Our inspection benches and machining cells need a hand-held vernier depth gauge for holes, slots and steps.
It will be used daily by machinists and inspectors, and made in our own works.

1. Measure 0 to 150 mm and read to 0.05 mm without a magnifier. An eye 5° off square along the scale must not shift the reading by more than 0.05 mm.
2. With the measuring faces flush, zero must be right within 0.02 mm. The error anywhere in the range must not exceed 0.05 mm.
3. Reach full depth in holes from 12 mm across, and the bottom of round pockets 7 mm across and 4 mm deep.
4. Sit across openings up to 80 mm wide.
5. Unlocked, it must stay where it is left in any position, yet slide with no more than 8 N.
6. Locked by bare fingers, it must hold its reading against 20 N pushed along it at the tip. It must come free within one turn or stroke of the lock.
7. Grips and controls on its body must stand a 20 N sideways push.
8. Weigh no more than 150 g and fit a drawer tray 250 × 120 × 12 mm.
9. It will touch hardened steel and wet coolant, and be wiped and oiled. Measuring faces must be 48 HRC or harder. Faces that measure or are read must not rust.
10. Our tool room must be able to take up wear in the slide with hand tools, and take the gauge apart for cleaning.
11. We need 3,000 a year at a works cost of no more than €30 each.
12. The maker is a measuring-tool shop that machines, hardens and grinds. It can't mark steel once it is hard, and there is no budget for dies.

## Design

The forces on this gauge are small: 20 N at the tip, 20 N from a thumb, and a drag under 8 N. The difficulty is in the hundredths. The sliding member must stay square to the base at 150 mm depth, and its scale must be readable to 0.05 mm.

**What goes down the hole**

A 12 mm hole limits the section. A 10 mm round rod would fit, but 227 mm of it in steel weighs 138 g, nearly the whole allowance, and it can turn and take its scale out of sight. A flat beam of 10 × 3 mm needs a hole of only 10.3 mm, measured over its chamfered corners, and weighs about 51 g. At 150 mm depth it bends about 0.27 mm per newton across its thin side. A 2 mm beam would bend more than three times as much.

For the small pockets I cut away one corner of the tip, which leaves a nose 5 mm wide and a notch 5 mm long. The nose enters a 7 mm pocket to nearly 5 mm. The root of the notch has a 1.5 mm radius, because a sharp corner there invites a quench crack.

**Reading 0.05 mm by eye**

Twenty vernier parts over 19 mm would do, but the lines would crowd at 0.95 mm. I spread them over 39 mm, so each part is 1.95 mm, 0.05 mm short of two scale divisions. Both zero lines lie 8.5 mm from their measuring faces, behind the notch. The last vernier line then lies 47.5 mm from the base face, and at 150 mm it meets line 189 on the beam. The scale runs to 190.

Without figures the user would have to count up to 150 lines. So the beam is numbered every 10 mm and the vernier every tenth, in figures 1.5 mm high. The long lines on the beam leave 1.9 mm free in the window, which sets that height.

The body is 61.5 mm long, which covers the vernier and gives a long guide. The beam needs 150 + 61.5 = 211.5 mm to fill it at full depth. I make it 227 mm, which leaves 15.5 mm to grip behind the body.

A fine-feed carriage would be pleasant to use. With the same grip behind it, it would need some 25 mm more beam, or 252 mm against a 250 mm tray, besides a second clamp, a screw and a nut. At €30 it goes.

Parallax settles the shape of the lips that hold the beam down. Left at full thickness, the vernier lip would put its lines 1.75 mm above the scale, and an eye 5° off would misread by 1.75 × tan 5° = 0.15 mm. I bevel the lips at 15° down to a 0.2 mm edge. With 0.04 mm of play and a scale recessed by 0.05 mm, the lines start 0.29 mm up, and the error falls to 0.025 mm.

**One hard base, one true wall**

The base is a T with a measuring face 100 mm long, which leaves 10 mm on each side of an 80 mm opening. Its thickness is a 1.8 mm floor, a 3.54 mm slot and 1.66 mm above it, 7 mm in all. A face as wide as the 12 mm tray allows would sit more steadily, but the outline covers about 1,800 mm²: at 12 mm that is some 167 g before the slot is cut.

I could mill an open channel and screw a cover plate on it. That is easier to grind, but the 0.04 mm of play and the vernier's place would then depend on a screwed joint, and there would be more pieces to fit. I keep the lips in one piece with the base and accept grinding through a 5.4 mm window. The beam touches the lips only with two raised rails, each 1.3 mm wide with its chamfer, so its scale isn't rubbed.

Under the beam lies a phosphor bronze strip, 60.5 × 9.2 × 0.5 mm. With the beam straight on the slot's floor, wear under the lips could not be taken up. A thicker strip does it: one of 0.6 mm, rubbed down on a stone to suit, covers up to 0.05 mm. Beyond that the lips' inner edges, which the rails don't wear, would rub the scale. An M2 × 2 screw comes up through the floor and stands 0.3 mm into a hole in the strip, 0.2 mm short of the beam. Rolled strip varies in thickness, so each base gets one picked to leave the 0.04 mm of play.

Sideways, a beam ground to fit its slot would need pairing to hundredths, would not stay up by itself, and could not be adjusted for wear. Instead one wall is the reference, and a phosphor bronze leaf presses the beam against it. That saves fitting work, which serves the price.

The leaf is 0.5 × 2.6 mm, bowed to a 100 mm radius and pressed almost flat by two M2 screws 37 mm apart. Its stress is 110,000 × 0.25 / 100 = 275 MPa, and it can't be bent past flat. The bending moment is about 30 N·mm. Bearing 4 mm inside each screw, the leaf gives about 7 N at each place, 14 N in all. With a friction of 0.15 on both edges, the drag is 14 × 0.15 × 2 = 4.2 N, against a beam weight of 0.5 N.

At each screw 0.03 mm of play is left. If the tip is pushed toward the leaf, the beam can rock by 0.03 / 43 × 211.5 = 0.15 mm at 150 mm depth, about 0.04°.

The leaf's rear end hooks round the wall, and the rear screw stands in an eye in the hook. The leaf therefore stays in place when the beam is drawn out.

**Locking without moving the reading**

The lock pushes the same way as the leaf, so the beam is already against its wall when the screw bites. An M3 screw with a flat point presses on the leaf, which keeps the turning point off the beam's ground edge. A finger torque of 0.1 N·m gives 0.1 / (0.2 × 0.003) = 167 N, and friction on two edges holds 167 × 0.15 × 2 = 50 N. Half a turn back lifts the point 0.25 mm.

The 10 mm head is the thickest part of the gauge and fits the 12 mm tray. On the other side, a small fixed knob near the rear gives the thumb a hold on the body. Its stud ends 0.5 mm short of the beam.

**Lines first, hardness second**

Beam and base are 420 stainless, hardened through to 54 HRC; 304 would resist coolant but can't be hardened this way. Without dies, both start as laser-cut blanks and are milled. Since the shop can't mark hard steel, the lines are 60° V-grooves engraved before hardening, and the faces are ground over them. At 0.12 mm finished depth a line is 0.14 mm wide. The same cutter engraves the figures, in straight strokes. The steel grows by 0.05 to 0.1 % in the quench, so the scales are cut 0.08 % short.

The leaf is laser-cut from spring-temper strip, then bowed and hooked. The wear strip is cut from the same stock and stays flat. Lock screw and knob are turned from bar and blackened. The two M2 × 4 flat-point screws and the M2 × 2 one are bought.

**Assembly**

The leaf slides into the base from the rear, and the two M2 screws go in, the rear one through the eye. The knob is screwed tight with lacquer. The bronze strip slides in from the rear, and its screw goes in from the back of the base, with lacquer on thread and point to hold both. The beam enters from the rear, tip first, and its chamfered shoulder pushes the bowed leaf aside. The leaf's screws are set for an even drag and secured with lacquer. The lock screw goes in last.

**Against the brief**

1. Range and reading: met. The lines give 0 to 150 mm by 0.05 mm, with the guide full up to 165 mm, and parallax at 5° is 0.025 mm. Both scales are numbered. The figures are engraved along with the lines, before hardening, which adds machine time.
2. Zero within 0.02 mm: not assured. Tip and base face are ground separately to their own zero lines, and the errors add. A bad pair must be rematched or lapped by hand. Total error within 0.05 mm: not assured either. The spread in growth alone gives −0.045 to +0.03 mm at 150 mm, before any zero error. The first hardened beam of each melt has to be measured and the allowance corrected.
3. Holes and pockets: met, 10.3 mm at full depth, and nearly 5 mm deep in a 7 mm pocket.
4. Openings: met, with a 100 mm face.
5. Drag: 3.4 to 5.6 N by calculation for a friction of 0.12 to 0.2, above the beam's weight of 0.5 N and under the 8 N allowed; to be tested.
6. Lock: about 50 N by calculation, free in half a turn; the hold is to be tested.
7. Sideways push: met by calculation. 20 N at the outer end gives about 130 MPa in the knob's neck and 115 MPa in the lock screw's. A tightening torque of 0.1 N·m on each brings that to about 240 and 135 MPa. Both must be turned from cold-drawn bar, which yields above 400 MPa.
8. Mass and tray: met, about 130 g and 227 × 100 × 10 mm.
9. Hardness and rust: met for the measuring and reading faces, at 54 HRC in stainless. The blackened screw and knob depend on the oil.
10. Wear and cleaning: met. A hexagon key on the M2 screws takes up sideways wear and frees the leaf and the bronze strip for cleaning. Wear under the lips is taken up, to 0.05 mm, by exchanging the strip for a thicker one.
11. Cost: not costed, and still to be reckoned with the figures and the strip included. The missing fine feed, the sprung slide, the bought screws and the plain turned parts serve it.
12. Shop limits: met for dies and marking; no dies, and no marking after hardening. Laser cutting and blackening aren't among the shop's listed processes, so they must be confirmed in the works or bought in.

Some weak spots stay open. Nothing stops the beam at either end, so it can be drawn out by mistake. The vernier can't be adjusted. The T-slot's sharp inner corners are a crack risk, so the base is quenched in gas; before release they also need a small radius, for which the beam's 0.4 mm chamfers and the narrower bronze strip leave room. The lock head stands 1.2 mm below the back of the base, so the gauge doesn't lie flat on a bench. The buyer has yet to be asked whether the missing stops, the fixed vernier and the protruding head will do.

design.py (build123d, millimetres) builds the pieces and their assembly, and ends with product, the parts list, where each made piece names the folder of its shop programs. Its other words: bodies: what moves as one, the first standing still; joins: how the copies of a body hold; joints: a tree, each at 0 in the pose drawn; after: joints that move first; holds_by: the pair that keeps a setting, or hand, or load; flexible: thin and springy; order: each copy with the way it comes from, and how far; show: about six seconds of the product at work; stands: false if it is held, hung or bolted down; comes_out: pulls right out; yearly: how many are made in a year; spec: the ratings, loads, sizes and flows of such a product.

FILE: design.py
"""Vernier depth gauge, 0 to 150 mm, reading 0.05 mm."""
from collections import namedtuple
from math import degrees, radians, tan

from build123d import *


# Beam
BEAM_L, BEAM_W = 227, 10
BEAM_T = 3  # thickness
TIP_W, NOTCH_L, NOTCH_R = 5, 5, 1.5
RAIL_W = 1.3  # raised rails keep the lips off the scale
BEAM_CHAMFER = 0.4  # clears what the grinding wheel leaves in the slot's corners
LEAD_IN = 0.5  # on the shoulder that presses the gib aside as the beam goes in
RECESS = 0.05  # depth of the scale below the rails

# Scales
RANGE = 150
ZERO = 8.5  # from the tip, and from the base face, to the zero line
SCALE_L, SCALE_Y = 190, -3
SCALE_SHORT, SCALE_LONG, SCALE_GROUP = 3, 3.8, 5
VERNIER_L, VERNIER_PARTS = 39, 20
VERNIER_SHORT, VERNIER_LONG, VERNIER_GROUP = 1.5, 2.2, 2
# Beam and base are hardened right through. Their lines are not laser marks on the hard steel but V-grooves, cut
# before hardening with an allowance for its growth; the faces are ground over them afterwards
TICK_DEPTH, TICK_ANGLE = 0.12, 60
# Figures, engraved with the lines' cutter in straight strokes, each as long as a figure is wide and half as high
FIGURE, FIGURE_STEP, FIGURE_GAP = 0.7, 1.1, 0.3  # stroke, from digit to digit, from the long lines
FIGURE_GROUP = 10  # on the beam; on the vernier every long line has its figure
STROKES = {"a": (0, 2, 0), "b": (0.5, 1.5, 90), "c": (0.5, 0.5, 90), "d": (0, 0, 0),
           "e": (-0.5, 0.5, 90), "f": (-0.5, 1.5, 90), "g": (0, 1, 0)}  # middle in strokes, and angle
DIGITS = ["abcdef", "bc", "abdeg", "abcdg", "bcfg", "acdfg", "acdefg", "abc", "abcdefg", "abcdfg"]

# Base
BASE_W, BODY_L, BODY_W = 100, 61.5, 19
BASE_T = 7  # thickness
WING_ROOT, WING_END, ROOT_R, END_R = 10.5, 5, 8, 4.5
EDGE_BREAK = 0.3
WINDOW, BEVEL_W = 5.4, 4.5
# The vernier's edge stands RECESS + LIP_PLAY + LIP_EDGE above the scale; against parallax, 0.3 at most
BEVEL_ANGLE, LIP_EDGE = 15, 0.2
FLOOR, LIP_PLAY = 1.8, 0.04  # T-slot
# Wear strip between floor and beam, exchanged for a thicker one as the lips wear. A screw through the floor, ISO 4026
# M2x2, stands in its hole and ends 0.2 short of the beam
STRIP_L, STRIP_W, STRIP_T, STRIP_HOLE = BODY_L - 1, BEAM_W - 2 * BEAM_CHAMFER, 0.5, 2.2
STRIP_X = BODY_L / 2
STRIP_SCREW_L, STRIP_KEY_DEPTH, STRIP_SCREW_SUNK = 2, 0.8, 0.1
GIB_ROOM, GIB_ROOM_H = 1.3, 2.8  # beside the T-slot, and round the rear end of its wall
SEAT_DEPTH, SEAT_H, SEAT_R = 0.9, 4, 5.5  # in that wall's outside, for the gib's hook; it runs out in an arc
SLOT_H = STRIP_T + BEAM_T + LIP_PLAY
AXIS_Z = FLOOR + (STRIP_T + SLOT_H) / 2  # height of all screws in the walls
LOCK_X, KNOB_X = 33.5, 56.5

# Gib spring: a bowed leaf, which the gib screws press almost flat. It then bears on the beam at two places, each 4 mm
# from a screw, with 14 N in all and 275 MPa in the leaf; locking can bend it no further than flat
GIB_W, GIB_T, GIB_FREE_R = 2.6, 0.5, 100
GIB_X, GIB_SPAN, GIB_END = 37, 37, 3.5  # middle of the bow, from screw to screw, straight beyond each
GIB_PLAY = 0.03  # left between leaf and beam at each screw: all that the beam can rock there
# Its rear end hooks round the wall, and the rear gib screw stands in the hook's eye: it stays in without the beam
HOOK_R, HOOK_L, EYE_D, EYE_HOLE = 1.6, 8.5, 3.8, 2.2

# Gib screws, ISO 4026 M2x4 with a flat point; turning them in takes up the play and raises the drag
SET_D, SET_PITCH, SET_L = 2, 0.4, 4
SET_POINT, KEY_AF, KEY_DEPTH = 1.5, 0.9, 1.5

# Lock screw and thumb knob: ISO metric stems, each with a relief neck and a flat end
Stem = namedtuple("Stem", "d pitch length neck_d neck_l point_d")
LOCK = Stem(d=3, pitch=0.5, length=6, neck_d=2.3, neck_l=1.8, point_d=2)
LOCK_TURNS = 8  # from locked until the screw is off its thread
HEAD_D, HEAD_H, CROWN_H, HEAD_BREAK = 10, 5, 1.3, 0.3
KNURL_TEETH, KNURL_DEPTH = 40, 0.2  # straight knurl on the rim, 0.8 pitch
STUD = Stem(d=2.5, pitch=0.45, length=4, neck_d=1.9, neck_l=1, point_d=1.8)  # ends 0.5 short of the beam
KNOB_D, KNOB_H, KNOB_RIM, KNOB_TOP_D = 5.5, 3.3, 1.5, 2.2  # a fixed thumb rest, seated tight on its shoulder

DEPTH = 34
LIFT = HEAD_D / 2 - AXIS_Z  # the lock screw's head is the lowest point
VERNIER_STEP = VERNIER_L / VERNIER_PARTS
LIP_Z = FLOOR + SLOT_H + LIP_EDGE
GIB_ANGLE = degrees(4 * GIB_PLAY / GIB_SPAN)  # slope of the fitted leaf at each screw
SET_X = (GIB_X - GIB_SPAN / 2, GIB_X + GIB_SPAN / 2)
SET_Y = BEAM_W / 2 + GIB_PLAY + GIB_T + SET_L  # the points bear on the gib's back
HOOK_X = SET_X[1] + GIB_END  # where the wall ends and the hook's bend begins
SEAT_X, SEAT_Y = HOOK_X - HOOK_L, BODY_W / 2 - SEAT_DEPTH
WALL_Y = BEAM_W / 2 + GIB_ROOM
LOCK_Y = BEAM_W / 2 + GIB_T + LOCK.length  # locked: the point bears on the gib
# Tapped holes through the base's walls: diameter, pitch, x, y outside, y inside
THREADS = [(LOCK.d, LOCK.pitch, LOCK_X, BODY_W / 2, WALL_Y),
           (SET_D, SET_PITCH, SET_X[0], BODY_W / 2, WALL_Y),
           (SET_D, SET_PITCH, SET_X[1], SEAT_Y, WALL_Y),
           (STUD.d, STUD.pitch, KNOB_X, -BODY_W / 2, -BEAM_W / 2)]
Z = LIFT + AXIS_Z


def ticks(length, step, divisions):
    """A row of V-grooves along +x, sunk into the plane z = 0; each runs from y = 0 to y = length."""
    half = TICK_DEPTH * tan(radians(TICK_ANGLE / 2))
    with BuildPart() as row:
        with BuildSketch(Plane.XZ):
            with GridLocations(step, 0, divisions + 1, 1, align=Align.MIN):
                Polygon((0, -TICK_DEPTH), (2 * half, TICK_DEPTH), (-2 * half, TICK_DEPTH), align=None)
        extrude(amount=-length)
    return row.part


def figures(y, step, numbers):
    """A row of numbers along +x, each centred on its line; they stand on y and are sunk into the plane z = 0."""
    width = 2 * TICK_DEPTH * tan(radians(TICK_ANGLE / 2))
    strokes = []
    for i, number in enumerate(numbers):
        digits = str(number)
        for j, digit in enumerate(digits):
            x = i * step + (j - (len(digits) - 1) / 2) * FIGURE_STEP
            for name in DIGITS[int(digit)]:
                u, v, angle = STROKES[name]
                strokes.append(Location((x + FIGURE * u, y + FIGURE * v), angle))
    with BuildPart() as row:
        with BuildSketch(Plane.XY.offset(-TICK_DEPTH)):
            with Locations(strokes):
                Rectangle(FIGURE + width, width)
        extrude(amount=2 * TICK_DEPTH)
    return row.part


def make_beam():
    """Origin: inner end of the tip's back edge, in the middle of the beam's width."""
    with BuildPart() as beam:
        with BuildSketch() as outline:
            with Locations((0, -BEAM_W / 2)):
                Rectangle(BEAM_L, BEAM_W, align=Align.MIN)
            with Locations((0, TIP_W - BEAM_W / 2)):
                Rectangle(NOTCH_L, BEAM_W, align=Align.MIN, mode=Mode.SUBTRACT)
            root, shoulder = outline.vertices().group_by(Axis.X)[1].sort_by(Axis.Y)
            fillet(root, NOTCH_R)
            chamfer(shoulder, LEAD_IN)
        extrude(amount=BEAM_T)
        sides = beam.edges().filter_by(Axis.X).group_by(Axis.Y)
        chamfer(sides[0] + sides[-1], BEAM_CHAMFER)
        with BuildSketch(Plane.XY.offset(BEAM_T)):
            Rectangle(BEAM_L, BEAM_W - 2 * RAIL_W, align=(Align.MIN, Align.CENTER))
        extrude(amount=-RECESS, mode=Mode.SUBTRACT)
        with Locations((ZERO, SCALE_Y, BEAM_T - RECESS)):
            add(ticks(SCALE_SHORT, 1, SCALE_L), mode=Mode.SUBTRACT)
            add(ticks(SCALE_LONG, SCALE_GROUP, SCALE_L // SCALE_GROUP), mode=Mode.SUBTRACT)
            add(figures(SCALE_LONG + FIGURE_GAP, FIGURE_GROUP, range(0, RANGE + 1, FIGURE_GROUP)), mode=Mode.SUBTRACT)
    return beam.part


def base_outline():
    """The T: two tapered wings and the body."""
    with BuildSketch() as outline:
        half = [(0, BASE_W / 2), (WING_END, BASE_W / 2), (WING_ROOT, BODY_W / 2), (BODY_L, BODY_W / 2)]
        Polygon(*[(x, -y) for x, y in half], *reversed(half), align=None)
        fillet(outline.vertices().group_by(Axis.X)[2], ROOT_R)
        fillet(outline.vertices().group_by(Axis.X)[1], END_R)
    return outline.sketch


def make_base():
    """Origin: middle of the measuring face's back edge."""
    with BuildPart() as base:
        extrude(base_outline(), amount=BASE_T)
        rims = base.edges().filter_by(Plane.XY)
        chamfer(rims - rims.group_by(Axis.X)[0], EDGE_BREAK)  # the measuring face keeps its full width
        # T-slot with the gib's room on one side, window and bevelled lips
        with BuildSketch(Plane.YZ):
            with Locations((-BEAM_W / 2, FLOOR)):
                Rectangle(BEAM_W, SLOT_H, align=Align.MIN)
            with Locations((0, AXIS_Z)):
                Rectangle(WALL_Y, GIB_ROOM_H, align=(Align.MIN, Align.CENTER))
            with Locations((0, BASE_T)):
                Rectangle(WINDOW, BASE_T - FLOOR, align=(Align.CENTER, Align.MAX))
            with Locations([Location((side * WINDOW / 2, LIP_Z), side * BEVEL_ANGLE) for side in (-1, 1)]):
                Rectangle(2 * BEVEL_W, BASE_T - FLOOR, align=(Align.CENTER, Align.MIN))
        extrude(amount=BODY_L, mode=Mode.SUBTRACT)
        # Way for the gib's hook round the wall's rear end, and its seat in the wall's outside
        with Locations((HOOK_X, 0, AXIS_Z)):
            Box(BODY_L - HOOK_X, BODY_W / 2, GIB_ROOM_H, align=(Align.MIN, Align.MIN, Align.CENTER), mode=Mode.SUBTRACT)
        with BuildSketch(Plane.XY.offset(AXIS_Z)):
            with Locations((BODY_L, SEAT_Y + SEAT_R)):
                SlotCenterToCenter(2 * (BODY_L - SEAT_X), 2 * SEAT_R)
        extrude(amount=SEAT_H / 2, both=True, mode=Mode.SUBTRACT)
        # Vernier, on the bevel of the lip over the reference wall
        with Locations(Location((ZERO, -WINDOW / 2, LIP_Z), (-BEVEL_ANGLE, 0, 0))):
            add(ticks(-VERNIER_SHORT, VERNIER_STEP, VERNIER_PARTS), mode=Mode.SUBTRACT)
            add(ticks(-VERNIER_LONG, VERNIER_GROUP * VERNIER_STEP, VERNIER_PARTS // VERNIER_GROUP), mode=Mode.SUBTRACT)
            add(figures(-VERNIER_LONG - FIGURE_GAP - 2 * FIGURE, VERNIER_GROUP * VERNIER_STEP,
                        range(VERNIER_PARTS // VERNIER_GROUP + 1)), mode=Mode.SUBTRACT)
        # Threads for the lock screw and the gib screws, and opposite them for the thumb knob
        with BuildSketch(Plane.XZ):
            with Locations((LOCK_X, AXIS_Z)):
                Circle(LOCK.d / 2)
            with Locations([(x, AXIS_Z) for x in SET_X]):
                Circle(SET_D / 2)
        extrude(amount=-BODY_W / 2, mode=Mode.SUBTRACT)
        with BuildSketch(Plane.XZ):
            with Locations((KNOB_X, AXIS_Z)):
                Circle(STUD.d / 2)
        extrude(amount=BODY_W / 2, mode=Mode.SUBTRACT)
        # Thread through the floor for the wear strip's screw
        with BuildSketch():
            with Locations((STRIP_X, 0)):
                Circle(SET_D / 2)
        extrude(amount=FLOOR, mode=Mode.SUBTRACT)
    return base.part


def make_gib():
    """As fitted. Origin: middle of the bow, on the face that bears on the beam; the hook rises toward +z."""
    with BuildPart() as gib:
        with BuildSketch(Plane.XZ):
            with BuildLine():
                bow = SagittaArc((-GIB_SPAN / 2, GIB_T / 2 + GIB_PLAY), (GIB_SPAN / 2, GIB_T / 2 + GIB_PLAY), -GIB_PLAY)
                PolarLine(bow @ 0, GIB_END, 180 - GIB_ANGLE)
                tail = PolarLine(bow @ 1, GIB_END, GIB_ANGLE)
                hook = JernArc(tail @ 1, tail % 1, HOOK_R + GIB_T / 2, 180 - GIB_ANGLE)
                PolarLine(hook @ 1, HOOK_L, 180)
            trace(line_width=GIB_T)
        extrude(amount=GIB_W / 2, both=True)
        with Locations((GIB_SPAN / 2, 0, (hook @ 1).Y)):
            Cylinder(EYE_D / 2, GIB_T)
            Cylinder(EYE_HOLE / 2, GIB_T, mode=Mode.SUBTRACT)
    return gib.part


def make_strip():
    """Origin: middle of the underside."""
    with BuildPart() as strip:
        with BuildSketch():
            Rectangle(STRIP_L, STRIP_W)
            Circle(STRIP_HOLE / 2, mode=Mode.SUBTRACT)
        extrude(amount=STRIP_T)
    return strip.part


def make_gib_screw(length=SET_L, key_depth=KEY_DEPTH):
    """Origin: middle of the socket end; the point is toward -z."""
    with BuildPart() as screw:
        Cylinder(SET_D / 2, length, align=(Align.CENTER, Align.CENTER, Align.MAX))
        chamfer(screw.edges().sort_by(Axis.Z)[0], (SET_D - SET_POINT) / 2)
        with BuildSketch():
            RegularPolygon(KEY_AF / 2, 6, major_radius=False)
        extrude(amount=-key_depth, mode=Mode.SUBTRACT)
    return screw.part


def half_section(stem):
    """A stem below z = 0, from its flat end up to the shoulder."""
    d, _, length, neck_d, neck_l, point_d = stem
    return [(0, -length), (point_d / 2, -length), (d / 2, (d - point_d) / 2 - length),
            (d / 2, -neck_l - (d - neck_d) / 2), (neck_d / 2, -neck_l), (neck_d / 2, 0)]


def make_lock_screw():
    """Origin: middle of the head's underside."""
    rim, r = HEAD_H - CROWN_H, HEAD_D / 2
    with BuildPart() as screw:
        with BuildSketch(Plane.XZ):
            with BuildLine():
                Polyline((0, HEAD_H), *half_section(LOCK), (r - HEAD_BREAK, 0), (r, HEAD_BREAK), (r, rim))
                TangentArc((0, HEAD_H), (r, rim), tangent=(1, 0))
            make_face()
        revolve(axis=Axis.Z)
        with BuildSketch():
            with PolarLocations(r, KNURL_TEETH):
                RegularPolygon(KNURL_DEPTH, 4)
        extrude(amount=HEAD_H, mode=Mode.SUBTRACT)
    return screw.part


def make_thumb_knob():
    """Origin: middle of the shoulder."""
    with BuildPart() as knob:
        with BuildSketch(Plane.XZ):
            Polygon(*half_section(STUD), (KNOB_D / 2, 0), (KNOB_D / 2, KNOB_RIM), (KNOB_TOP_D / 2, KNOB_H),
                    (0, KNOB_H), align=None)
        revolve(axis=Axis.Z)
    return knob.part


if __name__ == "__main__":
    gib_screw = make_gib_screw()
    assembly = Compound(children=[
        Location((0, 0, LIFT)) * make_base(),  # Base-1
        Location((-DEPTH, 0, LIFT + FLOOR + STRIP_T)) * make_beam(),  # Beam-1
        Location((GIB_X, BEAM_W / 2, Z), (-90, 0, 0)) * make_gib(),  # Gib spring-1
        *[Location((x, SET_Y, Z), (-90, 0, 0)) * gib_screw for x in SET_X],  # Gib screw
        Location((STRIP_X, 0, LIFT + FLOOR)) * make_strip(),  # Wear strip-1
        Location((STRIP_X, 0, LIFT + STRIP_SCREW_SUNK), (180, 0, 0))
        * make_gib_screw(STRIP_SCREW_L, STRIP_KEY_DEPTH),  # Strip screw-1
        Location((LOCK_X, LOCK_Y, Z), (-90, 0, 0)) * make_lock_screw(),  # Lock screw-1
        Location((KNOB_X, -BODY_W / 2, Z), (90, 0, 0)) * make_thumb_knob(),  # Thumb knob-1
    ])


def male(d, pitch, z0, z1):
    return {"male": True, "d": d, "pitch": pitch, "from": [0, 0, z0], "to": [0, 0, z1]}


def female(d, pitch, x, y0, y1):
    return {"male": False, "d": d, "pitch": pitch, "from": [x, y0, AXIS_Z], "to": [x, y1, AXIS_Z]}


product = {
    "name": "Vernier depth gauge",
    "yearly": 3000,
    "pieces": {
        "Base": {"folder": "base", "material": "stainless steel 420", "finish": "stainless steel",
                 "threads": [female(*hole) for hole in THREADS] + [
                     {"male": False, "d": SET_D, "pitch": SET_PITCH,
                      "from": [STRIP_X, 0, 0], "to": [STRIP_X, 0, FLOOR]}]},
        "Beam": {"folder": "beam", "material": "stainless steel 420", "finish": "stainless steel"},
        "Gib spring": {"folder": "gib_spring", "material": "phosphor bronze", "finish": "bronze", "flexible": True},
        "Gib screw": {"bought": "ISO4026 M2x4", "material": "stainless steel 304", "finish": "stainless steel"},
        "Wear strip": {"folder": "wear_strip", "material": "phosphor bronze", "finish": "bronze"},
        "Strip screw": {"bought": "ISO4026 M2x2", "material": "stainless steel 304", "finish": "stainless steel"},
        "Lock screw": {"folder": "lock_screw", "material": "alloy steel 42CrMo4", "finish": "blackened steel",
                       "threads": [male(LOCK.d, LOCK.pitch, -LOCK.neck_l, -LOCK.length)]},
        "Thumb knob": {"folder": "thumb_knob", "material": "free-cutting steel 11SMnPb30", "finish": "blackened steel",
                       "threads": [male(STUD.d, STUD.pitch, -STUD.neck_l, -STUD.length)]},
    },
    "joins": [[copy, "Base-1", "glue"] for copy in ("Gib screw-1", "Gib screw-2", "Wear strip-1", "Strip screw-1",
                                                    "Thumb knob-1")],
    "bodies": {"base": ["Base-1"], "beam": ["Beam-1"], "lock screw": ["Lock screw-1"]},
    "joints": [
        {"name": "lock", "type": "screw", "on": "base", "moves": "lock screw", "at": [LOCK_X, LOCK_Y, Z],
         "axis": [0, 1, 0], "pitch": LOCK.pitch, "range": [0, LOCK_TURNS * 360], "comes_out": True},
        # The beam has no end stops: it reads from 0 to RANGE, and can be drawn out either way for cleaning.
        # The gib's drag holds it while unlocked; the lock screw clamps it through the gib.
        {"name": "depth", "type": "slide", "on": "base", "moves": "beam", "at": [LOCK_X, 0, Z], "axis": [-1, 0, 0],
         "range": [-DEPTH - BODY_L, BEAM_L - DEPTH], "after": {"lock": 180}, "comes_out": True,
         "holds_by": ["Gib spring-1", "Beam-1"]},
    ],
    "order": [
        {"put": ["Base-1"]},
        {"put": ["Gib spring-1"], "from": [1, 0, 0], "travel": BODY_L},
        {"put": ["Gib screw-1", "Gib screw-2"], "from": [0, 1, 0], "travel": 10},
        {"put": ["Thumb knob-1"], "from": [0, -1, 0], "travel": 10},
        {"put": ["Wear strip-1"], "from": [1, 0, 0], "travel": BODY_L},
        {"put": ["Strip screw-1"], "from": [0, 0, -1], "travel": 10},
        {"put": ["Beam-1"], "from": [1, 0, 0], "travel": DEPTH + BODY_L + 5},
        {"put": ["Lock screw-1"], "from": [0, 1, 0], "travel": 10},
    ],
    "show": [
        {"move": {"lock": 270}, "seconds": 0.8},
        {"move": {"depth": -DEPTH}, "seconds": 1},
        {"move": {"depth": RANGE - DEPTH}, "seconds": 2},
        {"move": {"depth": 0}, "seconds": 1.5},
        {"move": {"lock": 0}, "seconds": 0.8},
    ],
    "stands": False,
    "spec": {"size": [BEAM_L, BASE_W, None], "grams": 130,
             "loads": [{"on": "Beam-1", "newtons": 20, "way": [1, 0, 0], "at": [-DEPTH, (TIP_W - BEAM_W) / 2, Z]}]},
}
